Subject: Wire-free robotic lawn mower

We build garden machines for one large equipment manufacturer, which wants a robotic mower for commercial lawns that needs no wire in the ground. It will take 8,000 a year. The contract is reopened every year, so bought parts should be standard sizes that several suppliers can deliver.

One mower must cut 3,000 m² completely at least every two days, on slopes up to 45%. We need a cut at least 260 mm wide, with a height that the mower sets itself from 25 to 70 mm. It runs on 24 V for 75 minutes per charge, drawing 80 W on average. To fit our shed and one person's arms, it may be at most 850 mm long, 660 mm wide and 360 mm high, and weigh at most 20 kg.

It lives outdoors in sun, rain and wet clippings and is hosed down, so IPX5. It must notice being bumped or lifted, and the blades must stop within 2 s. IEC 60335-2-107 applies. People will hit the stop control hard: allow 150 N. Wherever it is carried, allow 340 N.

It must use our existing dock, which it enters nose first. The dock's tongue needs an opening on the centreline 122 mm wide and 51 mm high, with its lower edge 113 mm above the ground. Two upward-facing charging pads, 48 mm apart, lie 138 to 139 mm above the ground and supply 2.4 A.

The maker is a normal outdoor-equipment factory. It has machining, welding, sheet metal, casting, plastics and assembly in house or nearby, and the usual suppliers of forgings, rubber, wire goods, electronics, motors and batteries.

**Design reasoning**

**What the lawn and the slope demand**

At 0.52 m/s, a 300 mm cut covers 0.52 × 0.30 × 3,600 = 560 m² an hour, or 700 m² per charge. With about 2.5 h of charging, two days hold twelve such runs, 8,400 m². That is nearly three times the lawn, which leaves room for overlap, turns and quiet hours.

I design for 17.4 kg, or 171 N. A 45% slope pulls with 70 N, and rolling resistance of a tenth of the load adds 16 N. At a wheel radius of 120 mm, each of two driven wheels needs 86 × 0.12 / 2 = 5.2 N m.

**Two driven wheels, two casters**

Rear wheels that turn at different speeds also steer, on the spot if needed. Steered front wheels would add an actuator and a turning circle. The casters swivel 420 mm ahead of the axle, and the disc lies between. A caster sweeps about 72 mm round its swivel and stays some 37 mm clear of the cutter guard.

Direct hub motors lose on torque. A geared motor of 42 × 68 mm gives 7 / 76 = 0.09 N m. A motor filling the rim, 200 × 30 mm, has ten times the volume and gives roughly 0.9 N m, against the 5.2 needed. So each wheel has a brushless motor with a 76:1 planetary gearbox, rated at 7 N m and 15 N m at peak.

The wheel sits on a 13 mm hexagon. With 17 mm of engagement, 15 N m presses the PA6-GF30 to about 31 MPa at the corners; moist, it bears about 100 MPa. Two dowels carry the gearbox's torque into its flange, where a 6802 bearing and a lip seal support and seal the shaft.

**One disc with light blades**

A rigid bar for the least width, 260 × 40 × 2 mm, weighs 0.16 kg and strikes with 45 J behind it at 3,000 rpm. A pivoting blade of 2.6 g carries about 2.3 J and folds back. Two 130 mm discs would double the motors and seals and leave a strip between them. I choose one disc with five blades. Their pivots lie at 123 mm radius and the tips reach 27 mm further, so they sweep 300 mm.

The motor gives 0.32 N m at 3,000 rpm, which is 100 W, and drives the disc directly. The disc's top is a smooth cone that sheds clippings; its ribs are underneath.

**Raising the cutter without jamming it**

Motor, guard and disc ride together on two 8 mm rods, moved by a stepper with a Tr8 × 2 screw. Blade height runs from 20 to 80 mm. The bushes are 42 mm apart and the screw is 20 mm from the line of the rods, so the screw's push alone cannot jam the slide at any friction under 42 / (2 × 20), about 1. The moving weight, at most 24 N, hangs 60 mm from the rods. With friction of 0.2 the screw needs about 47 N plus 1.9 times the bellows' force, which acts on the same line as the weight. The drive's rated 100 N leaves the bellows about 27 N; its force must be measured, and its wall thinned if it takes more. An EPDM bellows closes the gap between the moving cup and the chassis.

**A sealed chassis under a floating shell**

A fixed body with contact switches would need moving parts or cables through the wall. Instead the electronics sit in a closed box of two PP-GF30 mouldings, and the shell floats on four sprung posts. Each post stands in a blind pocket. A coil under its 2.4 mm floor senses an aluminium target 4 mm away, so no hole is needed. A magnet under the roof and a three-axis sensor in the chassis show which way the shell was pushed.

The shell moves 10 mm each way and lifts 8 mm. Each lift spring has a rate of 1.2 N/mm, so it holds its post down with 8 N and resists with 18 N at full lift. Ribs and pegs on the bumpers end the travel fore and aft; sideways there is no separate stop, so that is to be tested.

Satellite antenna, camera, radar and controls are fixed to the chassis and stand in openings of the shell. No cable goes to the shell.

**Energy and docking**

75 minutes at 80 W is 100 Wh. Six cells in series and two in parallel hold 86 Wh; three in parallel hold 130 Wh, so the pack has eighteen 18650 cells. Two sprung bronze strips under the nose meet the dock's pads. They are fixed to the chassis, so the shell's float does not move them.

**Materials and processes at 8,000 a year**

Most large pieces are injection moulded. Thermoforming could make the shell's skin, but not its screw bosses, socket floors and panel ledges in one piece. ASA is used outside because it stands sunlight, PP-GF30 for the box because it takes up little water, and PA6-GF30 where bearings, rods and motors need stiffness. Bearing seats in the front beam, flanges and caster halves are bored after moulding. Each mould sets draft, even walls and rounded inside corners; the shell needs slides for its arch bevels, and the steps of its panel ledges stay sharp. Stems, caster axles, guide rods, contact studs and the disc hub are turned; forks and blades are stamped.

**Bought parts**

Caster bearings are 608, the stepper has a NEMA 17 face, and seals, keys and screws follow standards. The gear motors, with their hexagon shafts and dowel holes, and the cutter motor, with its stepped shaft, are made to order.

**Leads that survive movement and service**

The cutter's leads have a loop for its 60 mm of travel. Only three leads join cover and tub, and they are coiled so that the cover can lie beside the tub while they are plugged in. The battery lead is long enough to unplug the pack at its hatch.

**Assembly and access**

The tub receives contacts, switch, drives and caster beam, then the cutter, hub, guard and disc. Boards follow. The cover is fitted out separately, and the battery and its hatch go in before it closes on its seal with 18 screws. Posts and wheels follow, and the finished shell snaps onto four balls. Pulled off again, it exposes the cover screws. Blades come off from below with one screw each.

The handle is a trough-shaped bar at the tail of the tub. At 340 N over 124 mm between its arms, the bending moment is 10.5 N m and the stress about 20 MPa, at the drain hole in its middle.

**Check against the brief**

- Lawn of 3,000 m² every two days: met by calculation, 8,400 m² gross.
- Slope of 45%: motor torque met straight uphill, 5.2 N m against 7; turning there draws on the 15 N m peak and is to be tested. Grip to be tested: with an estimated 60% of the weight on the rear axle, the tyres need a friction coefficient near 0.8 before load shifts. Wet grass may not give it, least of all nose down. So the lugs are 8 mm deep and narrow to about 3 mm at their tips; blunter lugs of 6 mm would bite less. They stay within a radius of 120 mm, as a full bump brings the rear arches within about 1 mm of them; if they slip on wet turf, driven omni wheels must replace the casters, and mass and power be worked out again.
- Cut: met, 300 mm wide and 20 to 80 mm high.
- Size: met, about 768 × 598 × 324 mm.
- Mass: met at the 17.4 kg design figure; to be weighed.
- 24 V and 75 minutes: met by calculation if the 80 W average holds, which is to be tested.
- Blades stopped in 2 s: to be tested. An estimated 130 J, braked at 0.55 N m, takes 1.5 s before drag helps.
- IPX5: to be tested.
- IEC 60335-2-107: to be tested. A plain hem would end about 7 mm above the blades and leave protection at the sides and rear to distance from the shell. So the guard's comb runs all round: 40 teeth reach 6 mm below the blades, with gaps of about 16 mm. Clogging is to be tested.
- Bump and lift sensing: provided at the shell; thresholds to be tested. A lift by the handle leaves the shell on its posts, so there a motion sensor on the main board stops the blades. By tilt alone it could act only past the 24° of a 45% slope, so it must also feel the lift begin; whether it tells that from driving onto such a slope is to be tested.
- Stop control at 150 N: the flap bottoms on the cover; to be tested.
- Carrying at 340 N: met by calculation in the bar, about 20 MPa against some 40 MPa that PP-GF30 still holds when hot from the sun; the tub's wall at its arms is to be tested. Missed at the shell, whose four sockets hold 280 N at most.
- Dock: opening met in width and height. A port of just 122 × 51 mm would lose 0.7 mm to draft inside, so it is 1 mm larger all round, 124 × 53 mm; the fit is to be tested. Missed at the corners for a sharp-cornered tongue: the port's have 11 mm radii, which clear a full-size tongue only if its own are rounded to about 8.5 mm or more. For a sharper one, the port's corners and the wall round them must be drawn anew. Missed behind the port for a tongue that fills it: there the way is only 104 mm wide, between the front beam at 125 mm and the channel's roof at 148 mm. The tongue's shape and reach must be taken from the dock, and channel and beam fitted to them. The strips reach down to 136.75 mm, so the pads deflect them by 1.25 to 2.25 mm; 1 mm higher, the lowest pads would deflect them by only 0.25 mm. They are 0.25 mm thick: at 0.41 mm the two would push up with an estimated 60 N, against about 68 N on the casters, 40% of the weight, and at 0.25 mm it is about 14 N. The strips lie 48 mm apart, as the pads do; sure contact at 2.4 A is to be tested.
- Standard bought parts: missed for the drive and cutter motors, met for bearings, cells and stepper. Question to the buyer: may two makers build the motors to our drawing? For the processor, camera and radar modules no second supplier is shown yet; one must be found for each, or their boards redrawn for modules that have one.

There are three more weaknesses. The shell's sockets release at an estimated 70 N each, so the mower must be carried by its handle. Gripped by the shell, it could fall: four straps must tie shell to chassis, each hold 340 N, allow the travel and unhook from below for service, away from the rear posts, which the drive wheels close off. Their path and their anchors in shell and tub are still to be worked out. On a full slope the shell may drift up to an estimated 5 mm of its 10 mm, so the controller counts a bump from where the shell rests on the slope that the motion sensor reports; downhill that leaves 5 mm. A full-speed knock carries 17.4 × 0.52² / 2 = 2.4 J, most of which reaches the bumper's stop ribs; that needs a test.

The model that follows lacks the straps and any change that the dock's tongue asks for. Next:

1. Work out, draw in and test the straps, and fit the port's corners, channel and beam to the dock's tongue; release waits for both and for every test named above.
2. Ask the buyer about the motors, and find second suppliers for the three modules or redraw their boards; release waits for both.

design.py (build123d, millimetres) builds the pieces and their assembly, and ends with product, the parts list, where each made piece names the folder of its shop programs. Its other words: bodies: what moves as one, the first standing still; joins: how the copies of a body hold; joints: a tree, each at 0 in the pose drawn; after: joints that move first; holds_by: the pair that keeps a setting, or hand, or load; stops: copies that meet at the end of a range; loops: pins that close a linkage; couples: gears, screws, belts and cables; rolls: how it runs on the floor; springs: their two ends; cables: drawn only; order: each copy with the way it comes from, and how far; show: about six seconds of the product at work; along: threaded on before the wire is fixed; flexes: a piece that bends as the hinge; yearly: how many are made in a year; spec: the ratings, loads, sizes and flows of such a product; turn: leaves its place by turning; drives: what moves each axis; tools: tool points with their payload; unit: two parts of one bought reducer or screw. Part 1 of 4:

FILE: design.py
import functools
import math

from build123d import *

# Wire-free robotic lawn mower, 24 V, 17.4 kg. +x is its left, the nose points to -y, the drive axle lies at y = 0.

# Lines of the shell. Each rib runs from the hem to the spine, nose first, and crosses:
# hem, belt, ledge edge, ledge root, shoulder, waist, flank, eave, ridge, valley, roof, spine.
LINE_BLENDS = (0, 14, None, 12, 13, 6, 0, 13, 6, 6, 0, 0)  # how far each corner is eased; 0 is a free curve
RIBS = [  # blend along the shell, blend of the ledge edge, points
    (0, 8, [(0, -554, 50), (0, -553, 84), (0, -550, 120), (0, -547, 140), (0, -542, 180), (0, -512, 200), (0, -455, 233), (0, -449, 300), (0, -425, 306), (0, -410, 309), (0, -392, 312), (0, -376, 314)]),
    (0, 8, [(60, -554, 50), (60, -553, 84), (60, -550, 120), (60, -547, 140), (58, -541, 180), (55, -511, 200), (50, -455, 233), (32, -449, 299), (29, -425, 305), (25, -409, 309), (16, -390, 312), (0, -372, 315)]),
    (0, 8, [(125, -551, 50), (125, -550, 84), (125, -547, 120), (123, -543, 136), (115, -535, 178), (110, -506, 200), (92, -453, 235), (58, -448, 298), (52, -423, 304), (46, -406, 308), (28, -387, 312), (0, -368, 315)]),
    (11, 8, [(176, -543, 50), (176, -542, 84), (176, -540, 119), (170, -533, 131), (156, -527, 177), (152, -500, 210), (127, -464, 248), (84, -448, 295), (74, -420, 302), (62, -402, 307), (40, -382, 312), (0, -364, 316)]),
    (0, 8, [(204, -536, 50), (204, -535, 84), (203, -533, 122), (189, -524, 132), (174, -520, 177), (166, -492, 211), (146, -457, 249), (118, -428, 278), (102, -407, 292), (86, -393, 300), (54, -372, 313), (0, -360, 316)]),
    (0, 8, [(244, -516, 50), (243, -515, 84), (241, -513, 126), (216, -508, 137), (204, -503, 177), (188, -475, 213), (166, -445, 247), (142, -418, 272), (128, -402, 285), (114, -390, 293), (68, -360, 315), (0, -355, 317)]),
    (0, 8, [(272, -487, 50), (271, -486, 84), (269, -484, 130), (238, -483, 143), (224, -476, 178), (203, -450, 217), (185, -427, 244), (168, -408, 265), (157, -397, 276), (146, -388, 284), (80, -353, 315), (0, -349, 317)]),
    (0, 8, [(287, -450, 50), (286, -450, 84), (283, -449, 134), (251, -448, 149), (233, -440, 180), (211, -420, 221), (200, -405, 243), (190, -394, 257), (182, -387, 267), (171, -383, 273), (88, -344, 316), (0, -342, 318)]),
    (12, 8, [(292, -410, 50), (291, -411, 84), (288, -412, 138), (258, -413, 154), (238, -412, 181), (214, -392, 223), (202, -378, 246), (189, -370, 267), (174, -366, 280), (163, -364, 282), (88, -336, 316), (0, -335, 318)]),
    (4, 10, [(294, -374, 50), (293, -374, 70), (291, -374, 98), (265, -367, 119), (242, -386, 184), (222, -364, 213), (203, -342, 241), (183, -346, 277), (162, -350, 290), (151, -348, 291), (85, -327, 317), (0, -327, 319)]),
    (5, 10, [(295, -356, 50), (294, -356, 70), (292, -356, 91), (266, -350, 111), (238, -374, 184), (220, -355, 206), (198, -330, 244), (180, -333, 283), (153, -340, 297), (141, -338, 297), (81, -321, 318), (0, -322, 319)]),
    (0, 10, [(296, -322, 50), (295, -322, 71), (293, -322, 96), (266, -320, 115), (239, -330, 188), (221, -322, 209), (188, -308, 256), (177, -312, 291), (136, -321, 309), (124, -320, 307), (68, -305, 319), (0, -305, 320)]),
    (0, 10, [(297, -280, 50), (296, -280, 72), (294, -280, 101), (266, -280, 119), (240, -280, 193), (220, -280, 214), (181, -275, 265), (174, -278, 297), (114, -288, 318), (103, -287, 314), (55, -278, 321), (0, -278, 321)]),
    (0, 11, [(298, -240, 50), (297, -240, 74), (295, -240, 106), (265, -244, 123), (243, -243, 198), (218, -240, 219), (177, -238, 269), (171, -240, 300), (107, -242, 322), (96, -242, 318), (50, -242, 322), (0, -242, 322)]),
    (14, 16, [(299, -200, 50), (298, -202, 75), (296, -205, 110), (264, -213, 127), (246, -205, 203), (216, -203, 223), (175, -203, 270), (168, -203, 301), (105, -203, 323), (94, -203, 319), (50, -203, 323), (0, -203, 323)]),
    (0, 28, [(299, -156, 50), (298, -152, 78), (292, -178, 152), (260, -185, 172), (251, -170, 209), (213, -166, 228), (173, -166, 271), (163, -166, 302), (104, -166, 324), (93, -166, 320), (50, -166, 324), (0, -166, 324)]),
    (0, 28, [(298, -126, 50), (297, -124, 94), (288, -146, 194), (257, -157, 206), (245, -149, 219), (206, -138, 237), (171, -136, 274), (157, -135, 302), (103, -135, 324), (92, -135, 320), (50, -135, 324), (0, -135, 324)]),
    (0, 28, [(296, -95, 50), (293, -92, 147), (282, -116, 229), (249, -118, 238), (231, -117, 246), (188, -112, 268), (167, -108, 285), (152, -105, 303), (102, -105, 324), (91, -105, 320), (50, -105, 324), (0, -105, 324)]),
    (16, 26, [(294, -58, 50), (289, -50, 200), (276, -85, 259), (242, -88, 268), (216, -89, 274), (175, -87, 282), (162, -82, 292), (145, -78, 306), (101, -75, 323), (90, -75, 320), (49, -75, 324), (0, -75, 324)]),
    (0, 22, [(291, -15, 50), (286, -12, 218), (270, -28, 268), (234, -30, 276), (205, -30, 280), (160, -30, 285), (146, -30, 296), (130, -32, 310), (98, -32, 321), (87, -32, 319), (48, -32, 323), (0, -32, 323)]),
    (0, 20, [(288, 50, 50), (283, 50, 232), (265, 50, 274), (228, 50, 280), (195, 50, 283), (146, 50, 286), (133, 50, 297), (118, 50, 309), (92, 45, 316), (81, 45, 315), (45, 45, 318), (0, 45, 318)]),
    (0, 20, [(274, 114, 50), (279, 112, 238), (260, 110, 275), (222, 108, 280), (188, 105, 283), (136, 105, 285), (125, 105, 295), (110, 103, 305), (88, 98, 311), (77, 96, 311), (42, 90, 314), (0, 85, 314)]),
    (0, 18, [(250, 158, 50), (263, 155, 232), (247, 146, 271), (212, 144, 277), (182, 145, 280), (132, 152, 283), (122, 152, 293), (107, 148, 302), (85, 136, 307), (74, 130, 308), (40, 110, 311), (0, 95, 313)]),
    (0, 16, [(218, 190, 50), (231, 192, 212), (214, 173, 262), (190, 169, 271), (168, 170, 275), (124, 179, 279), (114, 177, 291), (100, 171, 299), (79, 154, 304), (69, 146, 305), (36, 120, 310), (0, 101, 312)]),
    (0, 14, [(165, 210, 50), (168, 210, 200), (160, 195, 249), (148, 191, 261), (134, 189, 268), (101, 189, 277), (93, 185, 290), (81, 179, 298), (62, 162, 304), (54, 153, 305), (28, 127, 309), (0, 106, 312)]),
    (0, 14, [(80, 217, 50), (80, 213, 196), (76, 202, 246), (70, 198, 259), (64, 196, 267), (52, 193, 277), (48, 189, 290), (42, 183, 298), (33, 166, 304), (28, 157, 305), (15, 131, 309), (0, 110, 311)]),
    (0, 14, [(0, 217, 50), (0, 213, 196), (0, 202, 246), (0, 198, 259), (0, 196, 267), (0, 193, 277), (0, 189, 290), (0, 184, 298), (0, 167, 304), (0, 158, 305), (0, 133, 309), (0, 114, 311)]),
]

# Shell and trim
SHELL_WALL, PANEL_WALL = 3.2, 2.5
REBATE = (2.8, 6)  # depths of the ledge on which the panels lie
SEAM_GAP = 0.8
# Seams as (x, y, z, blend), then the line inside the body (y0, y1, z) from which their edges radiate
TOP_SEAM = ([(-12, -520, 194, 0), (76, -519, 194, 8), (89, -508, 201, 3), (121, -505, 203, 0), (157, -496, 211, 4), (185, -474, 215, 0), (204, -444, 219, 0),
             (213, -400, 224, 0), (212, -364, 229, 0), (205, -334, 232, 2), (191, -313, 256, 0), (181, -292, 272, 0), (177, -262, 278, 0), (172, -210, 283, 0),
             (165, -137, 287, 3), (156, -118, 299, 0), (132, -99, 312, 0), (103, -83, 322, 3), (91, -89, 321, 3), (50, -92, 323, 0), (-12, -93, 323, 0)], (-420, -120, 150))
HOOD_SEAM = ([(-14, -560, 165, 0), (176, -530, 165, 3), (158, -494, 213, 0), (141, -472, 238, 0), (122, -443, 269, 0), (104, -415, 289, 0), (95, -385, 301, 0),
              (92, -330, 311, 0), (88, -270, 317, 0), (76, -247, 320, 0), (45, -239, 321, 0), (-14, -237, 322, 0)], (-430, -280, 0))
FRAME_SEAM = ([(-12, -58, 323, 0), (50, -57, 323, 0), (89, -54, 320, 3), (100, -49, 321, 3), (128, -58, 311, 0), (153, -70, 299, 7), (145, -30, 298, 0), (134, 50, 296, 0),
               (126, 120, 294, 0), (120, 168, 292, 0), (96, 183, 291, 0), (50, 188, 291, 0), (-12, 189, 291, 0)], (-15, 130, 150))
# Side outlines as (y, z, corner radius)
BUMPER_CUT = [(-600, 48.6, 0), (-452, 50.9, 0), (-480, 131, 3), (-484, 146, 20), (-503, 175, 14), (-600, 184, 0)]
BUMPER_ROOM = [(-600, 30, 0), (-445, 30, 0), *BUMPER_CUT[2:]]
REAR_CUT = [(8, 170, 0), (8, 30, 0), (260, 30, 0), (260, 258, 0), (92, 240, 200), (43, 232, 6)]
ARCH = [(-82, 30, 0), (149, 30, 0), (119, 201.5, 34), (18, 202.8, 40), (-17, 192, 26), (-78, 109, 40)]  # level over the rear bumper's length
ARCH_BAND, ARCH_BEVEL, BAND_ENDS = 22, 1.8, [(-82, 40), (90, 202)]  # a band turns in toward each wheel, and fades out behind it
REAR_OPENING = [(161, 30, 0), (260, 30, 0), (260, 196, 0), (172, 143, 30)]
LEG_FOOT, LEG_RETURN = 56, [(221, 120, 0), (320, 120, 0), (320, 240, 0), (213, 240, 0)]  # each leg turns inward behind its wheel
SCOOP = [(-94, 231, 4), (66, 248, 40), (121, 293, 8), (126, 350, 4), (-104, 350, 4)]
SCOOP_WALL = Plane((177, -240, 0), x_dir=(0, 1, 0), z_dir=(1, 0, 0.05)).rotated((0, 0, 9))
INSERT_WALL, INSERT_LAND = 2.2, 0.9  # under the roof panel its edge ends in a land
# Front outlines as (x, z, corner radius)
PORT = [(61, 113, 10), (61, 164, 10)]  # the dock's tongue enters here
PORT_Y, PORT_DEPTH, PORT_ROOM = -539, 15, 1  # the opening is cut this much larger all round
TUNNEL = [(0, 214, 0), (84, 214, 30), (101, 256, 50), (80, 292, 20), (0, 295, 0)]
TUNNEL_Y, TUNNEL_FALL = -447, 13
GROOVE_PITCH, GROOVE_DEPTH, BAND_Z = 87, 0.9, 90
# Plans as (x, y, corner radius)
HOOD_WELL, HOOD_WELL_Z = [(39, -390, 12), (34, -288, 14)], 305
CONTROL_WELL, CONTROL_WELL_AT, CONTROL_WELL_TILT = [(66, -70, 14), (55, 70, 16)], (0, 63, 304), -4.8
HOOD_WINDOW = [(72, -514, 8), (114, -482, 14), (122, -436, 10), (66, -392, 20), (56, -262, 14)]
ROOF_WINDOW = [(118, -222, 20), (112, -132, 20)]
CONTROL_WINDOW = [(78, -19, 20), (67, 146, 22)]
# Panel screws as (x, y, z of the seat)
ROOF_SCREWS = [(172, -438, 229), (132, -262, 296), (70, -110, 309)]
HOOD_SCREWS = [(130, -486, 208), (70, -276, 304)]
FRAME_SCREWS = [(104, -24, 304), (86, 124, 293)]
# Bumper screws, likewise
BUMPER_SCREWS = [(105, -521, 166), (180, -503, 166), (252, -466, 120)]
REAR_SCREWS = [(150, 170, 243), (236, 124, 238)]
LUG_T = 2.6
# Places on the inside corners that are rounded
SCOOP_COVES = [(201, -254, 235), (170, -259, 239), (168, -260, 241)]  # under the flank, and behind the insert
SOCKET_COVES = [(145, -355, 284), (153, 93, 281)]
STOP_COVES = [(-7, 0, 21), (18, 0, 21), (-18, 0, 21)]
ROOF_COVES, HOOD_COVE, FRAME_COVE, PORT_COVE, LEG_COVE = [(144, -361, 287), (120, -381, 277)], (45, -339, 313), (68, 64, 312), (25, -540, 169), (241, 164, 92)
SOCKETS = [(140, -384, 269), (171, 59, 277)]  # floors that hold the ball sockets
SOCKET_HOLE, SOCKET_FLOOR, POCKET_Z = 26, 3, 277
POCKET, POCKET_TURN = [(19.5, -24, 3), (19.5, 19.5, 19)], 36  # the front sockets' pockets run out down the slope
NOTCH_X, NOTCH_D = 152, 22  # the rear sockets' dishes cut into the wall beside them
# Flats on which the sprues land
FRONT_GATE, REAR_GATE = Plane((0, -554.05, 52.6), z_dir=(0, -1, 0)), Plane((0, 213.95, 172), z_dir=(0, 1, 0))
HOOD_GATE, FRAME_GATE = Plane((0, -240.6, 322.15)), Plane((0, -54.8, 323.65))
INSERT_GATE, GATE_GROOVE = (10, 275), (9, 0.7)  # the stub of each insert's sprue lies in a groove of the scoop's wall

# Chassis: a sealed box of tub and cover
WALL, RIB_WALL, DRAFT = 3.6, 2.4, 1
PLAN = [(96, -492, 30), (196, -378, 40), (196, 146, 30)]
RIM_Z, FRONT_FLOOR, DEEP_FLOOR, TUB_EDGE = 164, 125, 82, 7
KEEL = [(-520, FRONT_FLOOR, 0), (-62, FRONT_FLOOR, 10), (-53, DEEP_FLOOR, 11), (180, DEEP_FLOOR, 0), (180, 200, 0), (-520, 200, 0)]
SEAL_WAY, SEAL_DEPTH, SEAL_COVE, LIP = 6, 5, 0.8, 8.6
SEAL_SIZE = (4, 6.3)
RIM_SCREWS = [(45, -504), (141, -459), (208, -350), (208, -255), (208, -160), (208, -62), (208, 62), (150, 158), (50, 158)]
SILLS, SILL_ENDS, CROSS_RIBS, SILL_Z = (112, 160), (-340, -76), (-340, -274, -208, -142, -76), 150  # a double wall along each side
KEEL_RIBS = (104, 168)
CHANNEL, CHANNEL_Z = (104, 120, 8, 0, -475), 148  # takes the dock's tongue
DECK = Plane((0, -384, 177)).rotated((0.8, 0, 0))  # sheds water toward the nose
TOWER, HUMP, CONSOLE = (172, 304, 10, 0, -260), (220, 262, 24, 0, -3), (102, 114, 10, 0, 58)
TOWER_Z, HUMP_Z = 290, 214
ANTENNA_BOSS, ANTENNA_Z = (44, 44, 5, 0, -331), 304
VENT_AT, VENT_HOLE = (-80, 100), 12
LAMP_X, LAMP_Z, LAMP_HOLE = 110, 132, 19
SWITCH_X, SWITCH_Z, SWITCH_HOLE, SWITCH_WALL = 148, 118, 20, 2.4  # the main switch snaps into a recess of the rear wall
SWITCH_BEZEL, SWITCH_DEPTH, SWITCH_TABS, ROCKER_D, ROCKER_TIP = 23, 14, 8, 16.6, 10
HANDLE, HANDLE_Z, HANDLE_ARM_X = (140, 18, 4, 0, 185), (125, 145), 62  # the mower is carried by this bar, under the shell's tail
HANDLE_ARM = [(144, 96, 0), (178, 129, 0), (178, HANDLE_Z[1], 0), (173, HANDLE_Z[1], 0), (157, RIM_Z, 0), (144, RIM_Z, 0)]
LEAD_WAY_X, LEAD_WAY = 122, (3.2, 7)  # notches in the cover's ribs hold the front posts' leads
COVE, LIGHT_COVE, RIB_COVE = 1.8, 1.2, 1  # inside corners: of the chassis' walls, of light walls, and at the roots of ribs and bosses
RING_LEAD_IN = (1.4, 20)  # length and angle of the cone through which an O-ring enters its bore, ISO 3601-2
TIGHT = 0.08  # by which the seats, bored after moulding, grip their bearings
PILOT = {2.2: 1.8, 2.9: 2.3, 3.5: 2.8, 4.2: 3.4}  # holes for tapping screws
CLEAR = {2.2: 2.6, 2.9: 3.3, 3.5: 4, 4.2: 4.6, 3: 3.4, 4: 4.4}

# Drive wheels
AXLE_Z, WHEEL_X, WHEEL_W = 120, 226, 36
RIM_R, TYRE_R, LUG_R, LUGS = 109, 112, 120, 22
LOBES, LOBE_TURN = 5, 24
LOBE = [(72.4, -23.5, 14), (106, -19, 14), (106, 19, 14), (72.4, 23.5, 14)]
RECESS, RECESS_DEPTH = [(87, -19, 5), (116, -40, 0), (116, 40, 0), (87, 19, 5)], 1.4  # in the wheel's face, between the lobes
COVER_Z, COVER_WALL, COVER_SCREW_R, COVER_SEAT = 45, 2.2, 80, 31.5
COVER_GATE = (8, 1.1)  # width and depth of the gate, which lands on a flat at the tip of one lobe
COVER_CUP, COVER_HOLE = 7.4, 4.2  # room for the cover's bosses, and ISO 273 coarse for its screws
CAP_R, CAP_SEAT_R, CAP_CROWN = 48, 44, 4.4
CAP_BARB, CAP_RAMP = 0.35, 30  # the barbs' height, and the angle of their backs, on which the cap comes off for the wheel screw
CAP_CREST = COVER_WALL + CAP_BARB / math.tan(math.radians(CAP_RAMP))
HEX, HEX_Z, HUB_Z = 13, 24, 27  # the shaft's hexagon, its end and the screw's seat
# Gear motors and their flanges
FLANGE_X, FLANGE_WALL, FLANGE_BORE, FLANGE_SCREWS = 208, 3.5, 54, (32, 24)
GEARBOX_D, GEARBOX_L, GEARBOX_FACE, GEARBOX_SCREW_R, WHEEL_MOTOR_L, WHEEL_RATIO = 42, 72, 50, 20.5, 68, 76
FLANGE_RING, RING_DEPTH = (56, 2), 1.55
DOWEL, DOWEL_SLOT = (4, 12), 0.8  # two of them take the gearbox's torque; one lies in a slot that points at the other
SHAFT_D, SHAFT_BEARING, SHAFT_SEAL, SHAFT_PILOT = 15, (15, 24, 5), (15, 26, 7), 2

# Casters
SWIVEL_X, SWIVEL_Y, TRAIL, CASTER_R = 188, -420, 27, 45
CASTER_W, CASTER_RIM_R, CASTER_SCREW_R = 30, 39, 24
CASTER_BEARING, AXLE_COLLAR, FORK_W = (8, 22, 7), 12, 40
FORK_T, FORK_BEND, CROWN_Z = 3.04, 3.04, 99
FORK_LEG = [(14, 102, 0), (-22, 102, 0), (-22, 86, 6), (-38, 35, 8), (-18, 35, 8), (14, 86, 6)]
STEM_Z, SWIVEL_Z, SWIVEL_TOP = (85.5, 145), (102, 142), 149
STEM_HEX, STEM_THREAD_Z = 12.7, 96.8  # the collar is held by its hexagon, and the fork bears on plain shank above the thread
BEAM_W, BEAM_END_W, BEAM_TAPER, BEAM_Z, BEAM_WALL = 42, 21, 32, 106, 3
BEAM_SCREWS, BEAM_RIBS = [(72, SWIVEL_Y - 10), (72, SWIVEL_Y + 10), (130, SWIVEL_Y)], (18, 54, 102, 148)

# Cutter, drawn at a cutting height of 50; its pieces lie about the disc's axis
CUTTER_Y, CUT_Z, HEIGHT_TRAVEL = -225, 50, 30
BLADES, BLADE, BLADE_T, BLADE_EYE, BLADE_BEVEL, PIVOT_R = 5, (35, 18), 0.61, 8, 20, 123
PIVOT_D, PIVOT_HEAD, PIVOT_L, PIVOT_Z = 5.5, (10, 2.4), 1.4, 51.2
DISC_R, DISC_Z, DISC_SCREW_R = 134, (61, 64), 15
DISC_CONE, DISC_FALL = (26, 112), 6  # its smooth top falls outward and sheds what lands on it
HUB_R, HUB_PILOT, HUB_FLANGE_Z, HUB_TOP = 20, 16, 70, 75
HUB_BORE, KEY, KEYWAYS = 8, (10, 2), (1.2, 1)  # DIN 6885: the key's length and side, and its depths in shaft and hub
GUARD_R, GUARD_Z, GUARD_HEM, COMB_Z, COMB_TEETH, GUARD_SCREW_R = 160, (79, 81.6), 58, 44, 40, 31
CUP_R, CUP_FLOOR, CUTTER_MOTOR, CUTTER_SCREW_R, CUTTER_SEAL = 36.5, (83, 87), (52, 80), 19, (10, 22, 7)
WELL_R, WELL_TOP, BASE_Z, BASE_WALL = 53, 166, 168, 3
NECK_WALL, NECK_SQUEEZE, NECK_Z, BASE_SPIGOT_Z = 2.5, 0.5, 158, 161  # a spigot of the base squeezes the bellows' neck against the well's bore
FOOT_BEAD = (2, 0.5)  # width and height of the bead that seals the bellows' foot to the cup
BASE, BASE_RIM_Z, BASE_SCREWS = [(42, -66, 12), (77, -8, 14), (77, 72, 12), (46, 104, 12)], 175.5, [(36, -57), (67, -4), (42, 95)]
CARRIER, CARRIER_Z, NUT_Z = [(27, -42, 34), (75, 18, 12), (75, 72, 12), (10, 99, 12)], 207, 214
# The bushes lie 42 apart and the lead screw 20 from the line of the rods, so that the slide runs free at any friction under 1.
EAR_D, EAR_Z, ROD_AT, ROD_D, ROD_Z = 16, (189, 239), (62, 60), 7.938, (138, 279)
ARM_ROOT = (CUP_R - 2, -16)  # a rib from each ear runs along the cup's wall to here, and takes a knock on the guard
LOW_STOP, HIGH_STOP = EAR_Z[0] - 1 - HEIGHT_TRAVEL, EAR_Z[1] + 1 + HEIGHT_TRAVEL
STEPPER_Y, STEPPER_HOLES, NUT_SCREW_R, LEAD = 80, 31, 8, 2  # NEMA 17 face, Tr8 x 2
HOME_AT, SENSOR_SCREWS, SENSOR_T = (-62, 26), 7, (1.6, 4.4)  # a Hall sensor's screws, flange and body

# Shell posts, with heights from their seats
POST_SOCKET_Z, BALL_Z, BALL_D = 89, 92, 11
SOCKET_THROAT = 9.5  # keeps its ball until the plunger is fully lifted
POCKET_D, POCKET_DEPTH, POCKET_FLOOR, POST_SCREW_Y = 30, 24, 2.4, 25
TARGET_T, TARGET_D, PLUNGER_D, PLUNGER_FOOT, PLUNGER_Z = 0.76, (15, 27), 18, 29.1, -20
LIFT, BUMP, BUMP_STOP_X = 8, 10, 76  # two ribs of the front bumper meet the tub's rim at the end of a bump
TAIL_STOP, TAIL_STOP_Z = (14, 11), 178  # and two hollow pegs of the rear bumper meet the cover, before the arches reach the tyres
BUMP_AT, BUMP_Z = (0, -172), (TOWER_Z - WALL - SENSOR_T[1] - 0.2, TOWER_Z + 3)  # the bump sensor inside the tower, and its magnet on the shell
BEND_Z, BEND_WIRE, BEND_R, BEND_PITCH = (14, 50), 3, 8.5, 4  # the bending spring is open wound from end to end
SPIGOT_D, SPIGOT_L, SPIGOT_GRIP = 15.6, 14, 0.04  # it screws onto round threads whose crests stand 0.8 between its coils, and whose roots it grips
BEND_TURNS = (BEND_Z[1] - BEND_Z[0] - BEND_WIRE) / BEND_PITCH
BOOT_SEAT, BOOT_NECK, BOOT_Z = 33, 16, (3, 52.2)
POST_BOARD_Z = -29.6
POST_RING, POST_RING_BORE = (29.5, 1.5), (32.2, 2.1)  # the bore's diameter, and its length under the lead-in
# Springs as (wire, outside, active coils, free length, fitted length)
LIFT_SPRING, STOP_SPRING = (1.4, 23, 3, 27, -PLUNGER_Z), (0.7, 11, 5, 24, 18)

# Sensor head; its z points ahead
HEAD = Plane((0, -419, 260), x_dir=(1, 0, 0), z_dir=(0, -1, 0))
HEAD_SIZE, HEAD_DEPTH, HEAD_WALL, HEAD_EAR_X = (132, 46, 16), 27.5, 2.4, 71
RING_W, RING_Z, FACE_Z = 4.4, 30, 28.5
RADAR_PAD, CAMERA_X, CAMERA_MOUTH, WINDOW_Z = (58, 20, 3, -22, 0), 35, (34, 25, 6), 18
HEAD_RING_BORE, GLAND_COVE = (25.2, 2.6), 0.5  # its diameter, and its length behind the lead-in
HEAD_SPIGOT, HEAD_BOARD_Z, RADAR, RADAR_X = 22, 8, (26, 16, 3), -26

# Console
PANEL, PANEL_Z, BAR, BAR_Z, BAR_STEP = (94, 106, 8, 0, 58), 305, (88, 36, 6, 0, 46), 323, (47, 3.5)
BAR_LIGHTS, LIGHT_WINDOW = [(x, 38) for x in (-30, -15, 0, 15, 30)], (1.6, 4, 0.7)
KEYS, KEY_D, KEY_Z = [(x, 17) for x in (-18, 0, 18)], 10, 307
STOP, STOP_Z, STOP_SLOPE = (74, 28, 7, 0, 89), 313, 8
# The stop button is a flap on two trunnions, so that it goes down alike wherever it is struck
STOP_HINGE, STOP_SWING, STOP_ARM_X, TRUNNION_X, TRUNNION_D, STOP_COLLAR, STOP_MAGNET_Z = (52, 7), 6, 26, 30, 4, 2.5, 4.5
MAT, MAT_T, MAT_SQUEEZE, GUIDE_FOOT = (86, 63, 5, 0, 40.5), 1.8, 0.45, (68, 7, 2)
GUIDE_BEAD, LIGHT_BEAD_R, BUZZER_BEAD_R, GUIDE_POST_X = (1, 0.6), 2.7, 7.5, 9  # width and height of the beads that press the mat, and their places
PANEL_SCREWS, STOP_SPRING_X = [(36, 17), (36, 68)], 24
BUZZER_AT, DIAPHRAGM = (0, 54), (12, 0.4)  # the mat is thin over the buzzer: it keeps water out and lets the sound through

# Battery: 18650 cells, six in series and three in parallel
PACK_AT, CELL, CELL_PITCH = (0, 90, 84), (18.4, 65), 20
COLUMNS, ROWS = [-54 + CELL_PITCH * k for k in range(6)], [-CELL_PITCH, 0, CELL_PITCH]
HOLDER, HOLDER_H, HOLDER_PAD, BMS_X, BMS = (131, 62, 7), 9, 1.5, 61, (5, 52, 62.4)
LINK_W, LINK_T, FOAM, FOAM_GAP = 6, 0.3, (104, 44, 4), 3
BAY_Z = PACK_AT[2] + CELL[1] + HOLDER_PAD + FOAM_GAP
HATCH, HATCH_Z, HATCH_SEAL, HATCH_SCREWS = (178, 98, 10), PACK_AT[2] - HOLDER_PAD - FOAM_GAP, (143, 74, 10), [(82, 26), (28, 44)]
PACK_PLUG = (8.2, 16, 24)  # XT60

# Charging contacts
CONTACT_X, STUD_Y, CONTACT_PEG, CONTACT_W, CONTACT_T = 24, -471, 10, 14, 0.25
STUD_HEX, STUD_HEAD, STUD_SEAT, STUD_L, STUD_TAP = 9.525, 7.5, 10.5, 21.5, (2.5, 6.4, 5.6)  # M3 in its head: drill, its depth and the thread's
CONTACT_RUNS, CONTACT_BENDS, CONTACT_R = (22, 27.9, 15.5), (22.5, -65), 2  # straights, and the turns between them; the tip slides on the channel's roof

# Circuit boards as (width, length, screw holes), and where they lie
BOARD_T = 1.6
MAIN_BOARD, MAIN_AT = (200, 130, [(x, y) for x in (-88, 0, 88) for y in (-59, -15, 59)]), (0, -18, 150)
FUSE_PEG = (72, 40, 2.4)  # locates the fuse holder
VISION_BOARD, VISION_AT = (120, 76, [(x, y) for x in (-54, 54) for y in (-32, 32)]), (0, -345, 140)
RADIO_BOARD, RADIO_AT = (120, 80, [(x, y) for x in (-54, 54) for y in (-34, 34)]), (0, -331, 279)
PANEL_BOARD, PANEL_BOARD_AT = (80, 96, [(x, y) for x in (-26, 26) for y in (-26, 41)]), (0, 57, 277.4)
POST_BOARD = (28, 62, [(0, -POST_SCREW_Y), (0, POST_SCREW_Y)])
HEAD_BOARD = (116, 34, [(-48, 0), (14, 0)])
MODULE, SINK, SINK_BASE, FINS = (50, 40, 4), (50, 44, 22), 4, 7
MOTION_SENSOR, MOTION_AT = (3, 2.5, 0.9), (0, 20)  # on the main board; it feels a lift by the handle
MAIN_PLUGS = {"left motor": (66, -58), "left Hall": (47, -58), "cutter motor": (28, -58), "cutter Hall": (13, -58), "lift motor": (-20, -58), "home": (-35, -58), "right Hall": (-47, -58), "right motor": (-66, -58),
              "battery": (66, 57), "switch": (94, 22), "charge": (94, 4), "vision": (-94, 4), "panel": (-20, 58), "lamp 1": (94, 42), "lamp 2": (-94, 42)}
VISION_PLUGS = {"main": (-54, 12), "head": (0, -32), "radio": (-54, -12)}
PANEL_PLUGS = {"main": (0, 8), "bump": (0, -30), "post 1": (34, -12), "post 2": (-34, -12), "post 3": (34, 12), "post 4": (-34, 12)}
RADIO_PLUG, POST_PLUG, PATCH = (54, -12), (0, -16.5), (35, 35, 11.5)
# Aerials under the tower's roof, as (length, place, turn, and the place of its socket on the radio board)
AERIALS = {"Mobile aerial": (110, (0, -394), 0, (-31.25, 1)), "Long-range aerial": (80, (61, -235), 90, (-38, 28)), "Wi-Fi aerial": (50, (-61, -235), 90, (34, 27.5))}
AERIAL_W, AERIAL_EAR = 15, 5

# Screws as (head diameter, head height)
TAPPING_HEADS = {2.2: (4.2, 1.8), 2.9: (5.5, 2.4), 3.5: (6.6, 2.9), 4.2: (8, 3.5)}
BUTTON_HEADS = {3: (5.7, 1.65), 4: (7.6, 2.2), 5: (9.5, 2.75), 6: (10.5, 3.3)}
WASHER_T, NUT_T = 0.8, 3.2  # M4
SCREW_RING, SCREW_RING_SEAT = (5, 1), (7.4, 0.75)  # an O-ring between the clamped faces seals each screw that pierces the chassis
INNER_RING = {8: 12.5, 15: 17.9}


# ---- Shapes that many pieces share


def both(half):
    """A whole outline from its left half."""
    return [*half, *((-x, *rest) for x, *rest in reversed(half) if x)]


def sides(places):
    return [(s * x, *rest) for x, *rest in places for s in (1, -1)]


def oblong(w, h, r, x=0, y=0):
    return [(x + a * w / 2, y + b * h / 2, r) for a, b in ((1, -1), (1, 1), (-1, 1), (-1, -1))]


def outline(corners, grow=0):
    """A face from corners (u, v, radius) that run counter-clockwise, grown all round."""
    points, stops = [Vector(c[0], c[1]) for c in corners], []
    for a, p, b, (_, _, r) in zip(points[-1:] + points, points, points[1:] + points[:1], corners):
        come, go = (p - a).normalized(), (b - p).normalized()
        turn = math.atan2(come.cross(go).Z, come.dot(go))
        out = Vector(come.Y + go.Y, -come.X - go.X).normalized()
        p += out * (grow / math.cos(turn / 2))
        r = r and max(r + math.copysign(1, turn) * grow, 0.3)
        reach, rise = r * abs(math.tan(turn / 2)), r * (1 / math.cos(turn / 2) - 1)
        stops.append((p - come * reach, p - out * math.copysign(rise, turn), p + go * reach) if r else (p,))
    edges = []
    for stop, following in zip(stops, stops[1:] + stops[:1]):
        if len(stop) > 1:
            edges.append(Edge.make_three_point_arc(*stop))
        edges.append(Edge.make_line(stop[-1], following[0]))
    return Face(Wire(edges))


def stack(corners, levels, on=Plane.XY, ruled=True):
    """An outline lofted through levels (height, growth)."""
    return Solid.make_loft([on.offset(z).location * outline(corners, grow).outer_wire() for z, grow in levels], ruled)


def block(corners, z0, z1, draft=0, grow=0, on=Plane.XY):
    """An outline drawn from z0 to z1; it narrows on its way by the draft."""
    return stack(corners, [(z0, grow), (z1, grow - abs(z1 - z0) * math.tan(math.radians(draft)))], on)


def peg(x, y, z0, z1, d, draft=0, on=Plane.XY):
    """A round boss or hole of diameter d at z0, which narrows toward z1 by the draft."""
    height = abs(z1 - z0)
    foot = Plane(on.from_local_coords((x, y, z0)), x_dir=on.x_dir, z_dir=on.z_dir * math.copysign(1, z1 - z0))
    return Solid.make_cone(d / 2, d / 2 - height * math.tan(math.radians(draft)), height, foot) if draft else Solid.make_cylinder(d / 2, height, foot)


def boss(x, y, z0, z1, d, hole, on=Plane.XY):
    """A screw boss whose open end lies at z0, cored through to its root at z1."""
    return peg(x, y, z0, z1, d, -0.5, on) - peg(x, y, z0, z1, hole, 0.2, on)


def ring_seat(x, y, z, way):
    """The counterbore for a screw's O-ring, sunk up (1) or down (-1) from z."""
    d, depth = SCREW_RING_SEAT
    return peg(x, y, z, z + way * depth, d)


def ring_bore(x, y, z, d, room, on=Plane.XY):
    """The bore for a radial O-ring, sunk from z, with its lead-in."""
    length, angle = RING_LEAD_IN
    return peg(x, y, z, z - length - room, d, on=on) + peg(x, y, z - length, z, d, -angle, on)


def hexagon(flats, z0, z1, draft=0):
    return block([(x, y, 0) for x, y in ring_of(6, flats / math.sqrt(3))], z0, z1, draft)


def turned(profile):
    """A body of revolution about z, from corners (r, z) or (r, z, radius)."""
    return Solid.revolve(Plane.XZ * outline([(*p, 0)[:3] for p in profile]), 360, Axis.Z)


def ring_of(count, radius, start=0):
    return [(radius * math.cos(a := math.radians(start + 360 * k / count)), radius * math.sin(a)) for k in range(count)]


def corners_of(x, y):
    return [(a * x, b * y) for a in (1, -1) for b in (1, -1)]


def rib(a, b, z0, z1, wall=RIB_WALL):
    """A rib between two points of the plan, rooted at z0."""
    run = Vector(b) - Vector(a)
    return block(oblong(run.length, wall, 0), z0, z1, 0.6, on=Plane((Vector(a) + Vector(b)) / 2, x_dir=run, z_dir=(0, 0, 1)))


def spokes(count, r0, r1, z0, z1, start=0, wall=RIB_WALL):
    return [rib(a, b, z0, z1, wall) for a, b in zip(ring_of(count, r0, start), ring_of(count, r1, start))]


def rounded(solid, radius, end=-1):
    """A solid with the rim of its top (or, with end 0, its bottom) rounded."""
    return solid.fillet(radius, solid.faces().sort_by(Axis.Z)[end].edges())


def inside_corners(shape, where=lambda x, y, z: True):
    """The sharp inside corners of a solid, chosen by the place of their middles."""
    faces_on = {}
    for face in shape.faces():
        for edge in face.edges():
            faces_on.setdefault(edge, []).append(face)
    corners = [(edge, edge @ 0.5, pair) for edge, pair in faces_on.items() if len(pair) == 2 and edge.length > 0.01]
    return [edge for edge, p, (a, b) in corners if where(*p) and a.normal_at(p).cross(b.normal_at(p)).dot(edge % 0.5) < -0.4]


def at_level(*levels):
    return lambda x, y, z: any(abs(z - level) < 0.01 for level in levels)


def edges_near(shape, *places):
    """The edge whose middle lies nearest each place; a fillet runs on from it to the edges that continue it."""
    return [min(shape.edges(), key=lambda edge: (edge @ 0.5 - Vector(place)).length) for place in places]


def dome(size, z0, z1, radius, inset=0, draft=2):
    """A raised housing with the size of its top; with an inset, the room within it."""
    return rounded(block(oblong(*size), z1 - inset, z0 - inset, -draft, -inset), max(radius - inset, 0.8))


def hoop(corners, z0, z1, inner, outer, draft=0.6):
    """A wall that follows an outline, between two growths of it."""
    return block(corners, z0, z1, draft, outer) - block(corners, z0, z1, -draft, inner)


def board_holes(board, at):
    return [(at[0] + x, at[1] + y) for x, y in board[2]]


# ---- The skin, from which the shell, its bumpers and its panels are cut


def eased(points, blends, guide=None):
    """The control polygon of a curve that runs straight between the points and rounds each corner over its blend, measured on the guide."""
    guide, out = guide or points, []
    for k, (p, blend) in enumerate(zip(points, blends)):
        if blend:
            before, after = (p + (points[n] - p) * min(blend / (guide[n] - guide[k]).length, 1 / 3) for n in (k - 1, k + 1))
        out += [before, p, after] if blend else [p]
    return out


def flipped(p):
    return Vector(-p.X, p.Y, p.Z)


def along(line, steps):
    """Points on the cubic B-spline of a line that runs round the shell and meets its mirror image at both ends."""
    c = [flipped(line[1]), *line, flipped(line[-2]), flipped(line[-3])]
    spots = [(k // steps, k % steps / steps) for k in range((len(line) - 1) * steps + 1)]
    return [(c[i] * (1 - t) ** 3 + c[i + 1] * (3 * t**3 - 6 * t * t + 4) + c[i + 2] * (3 * (t + t * t - t**3) + 1) + c[i + 3] * t**3) / 6 for i, t in spots]


def faired(polygon):
    """The cubic B-spline of a control polygon."""
    spans = len(polygon) - 3
    return Edge.make_bspline(polygon, [0] * 3 + list(range(spans + 1)) + [spans] * 3, 3)


@functools.cache
def rib_net():
    """Control points of the left half's sections, each with the way into the shell."""
    ribs = [eased([Vector(p) for p in points], [edge if b is None else b for b in LINE_BLENDS]) for _, edge, points in RIBS]
    shoulder = [Vector(points[4]) for *_, points in RIBS]
    net = list(zip(*(along(eased(line, [rib[0] for rib in RIBS], shoulder), 2) for line in zip(*ribs))))
    wide = [[flipped(p) for p in net[1]], *net, [flipped(p) for p in net[-2]]]

    def inward(before, rib, after, k):
        if k == len(rib) - 1:
            return Vector(0, 0, -1)
        way = (rib[k + 1] - rib[max(k - 1, 0)]).cross(after[k] - before[k])
        return Vector(way.X, way.Y, way.Z if k else 0).normalized()

    return [[(p, inward(before, rib, after, k)) for k, p in enumerate(rib)] for before, rib, after in zip(wide, wide[1:], wide[2:])]


@functools.cache
def skin(depth):
    """The left half of the body, lofted this far under the outer face. Deeper bodies reach lower, so that they open the hem."""
    ribs = [[p + way * depth - Vector(0, 0, 0 if k else depth) for k, (p, way) in enumerate(rib)] for rib in rib_net()]
    face = Shell.make_loft([Wire([faired(rib)]) for rib in ribs]).face()
    hem, *middle = face.edges().sort_by(lambda e: -e.center().X)
    keel = Edge.make_line(ribs[0][0], ribs[-1][0])
    return Solid(Shell([face, Face(Wire([hem, keel])), Face(Wire([*middle, keel]))])).fix()


def spans_of(polygon):
    """The quadratic B-spline of a control polygon, span by span."""
    joints = [polygon[0], *((a + b) / 2 for a, b in zip(polygon[1:], polygon[2:-1])), polygon[-1]]
    return [Edge.make_bezier(a, p, b) for a, p, b in zip(joints, polygon[1:], joints[1:])]


def inside_seam(seam, grow=0):
    """All that lies within a seam, grown along the skin."""
    marks, (y0, y1, z) = seam
    points = [Vector(m[:3]) for m in marks]
    rays = [(p - Vector(0, min(max(p.Y, y0), y1), z)).normalized() for p in points]
    for k, (p, ray) in enumerate(zip(near := list(points), rays)):
        come, go = ((b - a).cross(ray).normalized() for a, b in (near[max(k - 1, 0):][:2], near[min(k, len(near) - 2):][:2]))
        points[k] = p + (come + go) * (grow / (1 + come.dot(go)))
    low, high = (eased([p + ray * way for p, ray in zip(points, rays)], [m[3] for m in marks]) for way in (-13, 7))
    loops = [[Vector(p.X, p.Y, 100) for p in low], low, high, [Vector(p.X, p.Y, 400) for p in high]]
    return Solid.make_loft([Wire([*spans_of(loop), Edge.make_line(loop[-1], loop[0])]) for loop in loops], ruled=True)


def across(corners, grow=0):
    """A side outline drawn through the left half."""
    return block(corners, -20, 320, grow=grow, on=Plane.YZ)


def scoop(grow):
    """The side scoop, open outward and upward."""
    return stack(SCOOP, [(-grow, grow - 2), (2 - grow / 2, grow), (70, grow + 6)], SCOOP_WALL)


@functools.cache
def arch_bevel():
    """What is taken off the band round the left arch: lofted along the arch's edge, and open outward."""
    edge, sections = outline(ARCH).outer_wire(), []
    foot, tail = (edge.param_at_point(edge.closest_points(Vector(*end))[0]) for end in BAND_ENDS)
    outer_x = lambda p: skin(0).find_intersection_points(Axis((400, p.X, max(p.Y, LEG_FOOT)), (-1, 0, 0)))[0][0].X
    for k in range(17):
        t, faded = (foot - (foot - tail) % 1 * k / 16) % 1, max(0, k / 4 - 3) ** 2
        lip, out = edge @ t, (edge % t).rotate(Axis.Z, -90) * ARCH_BAND
        start, crease = (Vector(outer_x(p) - depth * (1 - faded) + faded, p.X, p.Y) for p, depth in ((lip, ARCH_BEVEL), (lip + out, 0)))
        high, low = (start + (crease - start) * share for share in (1.3, -0.2))
        sections.append(Wire.make_polygon([high, low, (340, low.Y, low.Z), (340, high.Y, high.Z)]))
    return Solid.make_loft(sections)


def pocket(floor, grow=0):
    x, y, _ = SOCKETS[0]
    return block(both(POCKET), floor, 330, -8, grow, Plane((x, y, 0)).rotated((0, 0, POCKET_TURN)))


def panel_blank(seam):
    return skin(0) & inside_seam(seam, -SEAM_GAP / 2)


def gate_pad(gate):
    return peg(0, 0, 0, -1.2, 4, -10, gate)


def panel_bosses(places):
    return [boss(x, y, z, z + 40, 6.6, 2.8) for x, y, z in places]


def lugs(places, way):
    """Forked lugs of a bumper, which reach along y under the shell's bosses."""
    out = []
    for x, y, z in places:
        root = Plane((x, y, z), x_dir=(1, 0, 0), z_dir=(0, -way, 0))
        tip, far = (Pos(0, -way * LUG_T / 2, at) * outline(oblong(16 + at / 30, LUG_T + at / 50, 0)).outer_wire() for at in (-7, 60))
        slot = block([(x + 2.1, y - 2.4, 2), (x + 2.1, y + 2.4, 2), (x - 2.1, y + 2.4, 2), (x - 2.1, y - 2.4, 2)], z - 6, z + 1)
        mouth = block(oblong(4.6, 12, 0, x, y + way * 6), z - 6, z + 1)
        out.append(Solid.make_loft([root.location * tip, root.location * far], ruled=True) - mouth - slot)
    return out


@functools.cache
def rebated_skin():
    """The shell's outer body, let down where the panels lie."""
    return skin(0) - [inside_seam(seam, SEAM_GAP / 2) - skin(REBATE[0]) for seam in (TOP_SEAM, FRAME_SEAM)]


@functools.cache
def plain_shell():
    """The shell as its two mould halves form it."""
    cups = ROOF_SCREWS + HOOD_SCREWS + FRAME_SCREWS
    (*_, front_z), (rear_x, rear_y, rear_z) = SOCKETS
    (u, v), half, deep = INSERT_GATE, GATE_GROOVE[0] / 2, GATE_GROOVE[1]
    dish = oblong(40, 56, 19, rear_x, rear_y + 8)
    with BuildPart() as room:
        add(skin(SHELL_WALL))
        add([inside_seam(seam, 3.5) - skin(REBATE[1]) for seam in (TOP_SEAM, FRAME_SEAM)], mode=Mode.SUBTRACT)
        add(scoop(3), mode=Mode.SUBTRACT)
        add([peg(x, y, z - 2.5, z + 40, 14.5, -1) for x, y, z in cups], mode=Mode.SUBTRACT)
        add([pocket(front_z - SOCKET_FLOOR, 7), block(dish, rear_z - SOCKET_FLOOR, 315, -22, 2), peg(NOTCH_X, rear_y, rear_z - SOCKET_FLOOR, 315, NOTCH_D + 5.4, -10)], mode=Mode.SUBTRACT)
        add([boss(x, y, z, z + 50, 7.8, 3.4) for x, y, z in BUMPER_SCREWS + REAR_SCREWS], mode=Mode.SUBTRACT)
    with BuildPart() as shell:
        add(rebated_skin())
        add(scoop(0), mode=Mode.SUBTRACT)
        add(block([(u - half, v - half, 3), (u + half, v - half, 3), (u + half + 2, 330, 0), (u - half - 2, 330, 0)], -deep, 1, -30, on=SCOOP_WALL), mode=Mode.SUBTRACT)
        add([peg(x, y, z, z + 40, 9.6, -1) for x, y, z in cups], mode=Mode.SUBTRACT)
        add([pocket(front_z, 4.5), block(dish, rear_z, 315, -22), peg(NOTCH_X, rear_y, rear_z, 315, NOTCH_D, -10)], mode=Mode.SUBTRACT)
        add(room.part, mode=Mode.SUBTRACT)
        add([block(both(window), 335, 180, 1) for window in (HOOD_WINDOW, ROOF_WINDOW, CONTROL_WINDOW)], mode=Mode.SUBTRACT)
        add([across(cut, SEAM_GAP / 2) - [peg(x, y, z - 1, z + 30, 9.4) for x, y, z in places] for cut, places in ((BUMPER_ROOM, BUMPER_SCREWS[:2]), (REAR_CUT, REAR_SCREWS))], mode=Mode.SUBTRACT)
        add(across(ARCH), mode=Mode.SUBTRACT)
        add([peg(x, y, z + 1, z - 4, 4) for x, y, z in cups] + [peg(x, y, z + 1, z - 5, SOCKET_HOLE) for x, y, z in SOCKETS], mode=Mode.SUBTRACT)
        fillet(edges_near(shell.part, *SCOOP_COVES, *SOCKET_COVES), LIGHT_COVE)
        mirror(about=Plane.YZ)
    return shell.part


def make_shell():
    with BuildPart() as shell:
        add(plain_shell())
        add([arch_bevel(), arch_bevel().mirror(Plane.YZ)], mode=Mode.SUBTRACT)
    return shell.part


def make_front_bumper():
    mouth = Plane((0, PORT_Y, 0), x_dir=(1, 0, 0), z_dir=(0, -1, 0))
    band = [(-5, BAND_Z, 0), (217, BAND_Z, 8), (252, 40, 0)]
    groove = outline([(-5, 20, 0), (252, 20, 0), *band[::-1]], 0.6) - outline([(-9, 10, 0), (252, 10, 0), *band[:0:-1], (-9, BAND_Z, 0)], -0.6)
    marks = [Solid.extrude(mouth.offset(-45) * groove.face(), (0, -70, 0))]
    marks += [block(oblong(3.6, 28, 1.7, k * GROOVE_PITCH, 70), -20, 30, on=mouth) for k in range(3)]
    with BuildPart() as room:
        add(skin(SHELL_WALL))
        add(stack(both(PORT), [(-PORT_DEPTH, 2.4), (-2, 3), (20, 19)], mouth) & across(oblong(200, 200, 0, -500, 74)), mode=Mode.SUBTRACT)
        add(lugs(BUMPER_SCREWS, 1), mode=Mode.SUBTRACT)
        add(block(oblong(2.2, 24, 0, BUMP_STOP_X, RIM_Z - 6), BUMP + LIP - PLAN[0][1] + 0.05, 560, -0.5, on=Plane.XZ), mode=Mode.SUBTRACT)
    with BuildPart() as bumper:
        add(skin(0))
        add(stack(both(PORT), [(-PORT_DEPTH - 2, PORT_ROOM - 0.4), (0, PORT_ROOM), (20, PORT_ROOM + 14)], mouth), mode=Mode.SUBTRACT)
        add([mark - skin(GROOVE_DEPTH) for mark in marks], mode=Mode.SUBTRACT)
        add(room.part, mode=Mode.SUBTRACT)
        add(across(BUMPER_CUT, -SEAM_GAP / 2), mode=Mode.INTERSECT)
        mirror(about=Plane.YZ)
        fillet(edges_near(bumper.part, PORT_COVE), LIGHT_COVE)
        fillet(inside_corners(bumper.part, lambda x, y, z: abs(abs(x) - BUMP_STOP_X) < 2 and RIM_Z - 18 < z < RIM_Z - 3), RIB_COVE)
        fillet(inside_corners(bumper.part, lambda x, y, z: any(abs(abs(x) - u) < 1 and y < v - 8 and abs(z - w + LUG_T / 2) < 2 for u, v, w in BUMPER_SCREWS)), RIB_COVE)
        add(gate_pad(FRONT_GATE))
    return bumper.part

def make_rear_bumper():
    (outside, bore), tip = TAIL_STOP, Plane((BUMP_STOP_X, PLAN[2][1] + BUMP - 0.3, TAIL_STOP_Z), x_dir=(1, 0, 0), z_dir=(0, 1, 0))
    stop = peg(0, 0, 0, 70, outside, -0.5, tip) - peg(0, 0, 0, 70, bore, 0.5, tip)
    with BuildPart() as bumper:
        add(skin(0))
        add(skin(SHELL_WALL) - lugs(REAR_SCREWS, -1) - stop - (across(REAR_OPENING, SHELL_WALL) & block(LEG_RETURN, 20, 260)), mode=Mode.SUBTRACT)
        add(across(REAR_CUT, -SEAM_GAP / 2), mode=Mode.INTERSECT)
        add([across(ARCH), across(REAR_OPENING), across(oblong(100, 40, 0, 150, LEG_FOOT - 20))], mode=Mode.SUBTRACT)
        add(arch_bevel(), mode=Mode.SUBTRACT)
        fillet(edges_near(bumper.part, LEG_COVE), LIGHT_COVE)
        fillet(inside_corners(bumper.part, lambda x, y, z: math.hypot(x - BUMP_STOP_X, z - TAIL_STOP_Z) < outside / 2 + 1), RIB_COVE)
        mirror(about=Plane.YZ)
        add(gate_pad(REAR_GATE))
    return bumper.part


def make_roof_panel():
    (x, y, _), foot = SOCKETS[0], BUMP_Z[1]
    magnet_post = peg(*BUMP_AT, foot, 330, 12.4, -0.6) - [peg(*BUMP_AT, foot, foot + 3, 10.1), peg(*BUMP_AT, foot, 330, 9.4, 0.6)]
    with BuildPart() as panel:
        add(panel_blank(TOP_SEAM))
        add([inside_seam(HOOD_SEAM, SEAM_GAP / 2), pocket(POCKET_Z)], mode=Mode.SUBTRACT)
        add(skin(PANEL_WALL) - pocket(POCKET_Z - PANEL_WALL, 2.2) - panel_bosses(ROOF_SCREWS) - magnet_post, mode=Mode.SUBTRACT)
        add(peg(x, y, POCKET_Z + 1, POCKET_Z - 4, 21), mode=Mode.SUBTRACT)
        fillet(edges_near(panel.part, *ROOF_COVES), LIGHT_COVE)
        mirror(about=Plane.YZ)
    return panel.part


def tunnel(grow, back):
    """The opening for the sensor head, whose floor falls toward the nose."""
    loops = []
    for ahead in (-back, 110):
        fall = ahead * math.tan(math.radians(TUNNEL_FALL))
        half = [(x + ahead / 50, z - fall * (z < 230), r) for x, z, r in TUNNEL[1:-1]]
        loops.append(Plane.XZ.offset(ahead - TUNNEL_Y) * outline(both([*half, TUNNEL[-1]]), grow).outer_wire())
    return Solid.make_loft(loops, ruled=True)


def plain_hood():
    """The hood as its two mould halves form it."""
    well = lambda *levels: stack(both(HOOD_WELL), levels, Plane.XY.offset(HOOD_WELL_Z), len(levels) > 2)
    with BuildPart() as hood:
        add(panel_blank(TOP_SEAM))
        add(inside_seam(HOOD_SEAM, -SEAM_GAP / 2), mode=Mode.INTERSECT)
        add(well((-6, -0.2), (1.5, 0), (22, 17)), mode=Mode.SUBTRACT)
        add(skin(PANEL_WALL) - tunnel(PANEL_WALL, -9) - well((0, 2.2), (24, 22.3)) - panel_bosses(HOOD_SCREWS), mode=Mode.SUBTRACT)
        mirror(about=Plane.YZ)
        fillet(edges_near(hood.part, HOOD_COVE), LIGHT_COVE)
        add(gate_pad(HOOD_GATE))
    return hood.part


def make_nose_hood():
    with BuildPart() as hood:
        add(plain_hood())
        add(tunnel(0, 14), mode=Mode.SUBTRACT)
    return hood.part


def make_control_frame():
    well = lambda *levels: stack(both(CONTROL_WELL), levels, Plane(CONTROL_WELL_AT).rotated((CONTROL_WELL_TILT, 0, 0)))
    with BuildPart() as frame:
        add(panel_blank(FRAME_SEAM))
        add(well((-3, -1), (7, 2.5), (18, 15)), mode=Mode.SUBTRACT)
        add(skin(PANEL_WALL) - well((0, 2.6), (5.5, 4.6), (17, 17.4)) - panel_bosses(FRAME_SCREWS), mode=Mode.SUBTRACT)
        mirror(about=Plane.YZ)
        fillet(edges_near(frame.part, FRAME_COVE), LIGHT_COVE)
        add(gate_pad(FRAME_GATE))
    return frame.part


@functools.cache
def make_left_insert():
    """Built on the scoop's back wall."""
    with BuildPart() as insert:
        add(SCOOP_WALL.location.inverse() * (scoop(-0.09) - scoop(-INSERT_WALL)))
        add(SCOOP_WALL.location.inverse() * skin(REBATE[0]), mode=Mode.INTERSECT)
        fillet(inside_corners(insert.part), LIGHT_COVE)
        land = section(insert.part, Plane.XY.offset(INSERT_LAND), mode=Mode.PRIVATE).face()
        add(Solid.extrude(Pos(Z=INSERT_LAND) * outline(SCOOP, 10), (0, 0, -1)) - Solid.extrude(land, (0, 0, -1)), mode=Mode.SUBTRACT)
    return insert.part


def make_right_insert():
    with BuildPart() as insert:
        mirror(make_left_insert(), about=Plane.YZ)
    return insert.part


# ---- Chassis

DRIVE_PLANES = [Plane((s * FLANGE_X, 0, AXLE_Z), x_dir=(0, s, 0), z_dir=(s, 0, 0)) for s in (1, -1)]
*LAMP_PLANES, SWITCH_PLANE = [Plane((x, PLAN[2][1] - (RIM_Z - z) * math.tan(math.radians(DRAFT)), z), x_dir=(1, 0, 0), z_dir=(0, 1, 0)) for x, z in (*sides([(LAMP_X, LAMP_Z)]), (SWITCH_X, SWITCH_Z))]
SWITCH_SEAT = SWITCH_PLANE.offset(SWITCH_WALL - WALL + 0.2)
POSTS = [(x, y, z - POST_SOCKET_Z) for x, y, z in sides(SOCKETS)]
BASE_PLACES = [(x, y + CUTTER_Y) for x, y in sides(BASE_SCREWS)]
HATCH_HOLES = [hole for corner in HATCH_SCREWS for hole in corners_of(*corner)]
HATCH_PLACES = [(x, y + PACK_AT[1]) for x, y in HATCH_HOLES]
BUMP_PLACES = [(BUMP_AT[0] + s * SENSOR_SCREWS, BUMP_AT[1]) for s in (1, -1)]
AERIAL_PLACES = [(x + dx, y + dy) for length, (x, y), turn, _ in AERIALS.values() for dx, dy in ring_of(2, length / 2 - AERIAL_EAR, turn)]
STUD_PLACES = sides([(CONTACT_X, STUD_Y)])


def hull(inset):
    """The tub's outer form; with an inset, the room within it."""
    body = (block(both(PLAN), RIM_Z, DEEP_FLOOR - 4, DRAFT, -inset) & block(KEEL, -220, 220, grow=-inset, on=Plane.YZ)).solid()
    sole = [e for f in body.faces() if f.normal_at().Z < -0.2 for e in f.edges()]
    return body.fillet(TUB_EDGE - inset, [e for e in sole if sole.count(e) == 1])


def bay(grow):
    w, h, r = HOLDER
    return rounded(block(oblong(w + 1, h + 1, r - 1, *PACK_AT[:2]), BAY_Z + grow, DEEP_FLOOR - 1, -DRAFT, grow), 1 + grow)


def handle():
    """A hollow bar with a round underside, on two arms that reach from the floor to the rim."""
    low, top = HANDLE_Z
    arm = Solid.make_loft([Plane.XY.offset(z) * outline(oblong(t, 60, 0, 0, 170)).outer_wire() for z, t in ((90, 2.8), (RIM_Z, 4.2))], ruled=True) & block(HANDLE_ARM, -5, 5, on=Plane.YZ)
    bar = rounded(block(oblong(*HANDLE), top, low, DRAFT, 0.2), 3.5, 0) + [Pos(s * HANDLE_ARM_X) * arm for s in (1, -1)]
    return bar - [rounded(block(oblong(*HANDLE), top, low + WALL, DRAFT, 0.2 - WALL), SEAL_COVE, 0), *(peg(x, HANDLE[4], low + WALL, low, 5, DRAFT) for x in (-40, 0, 40))]
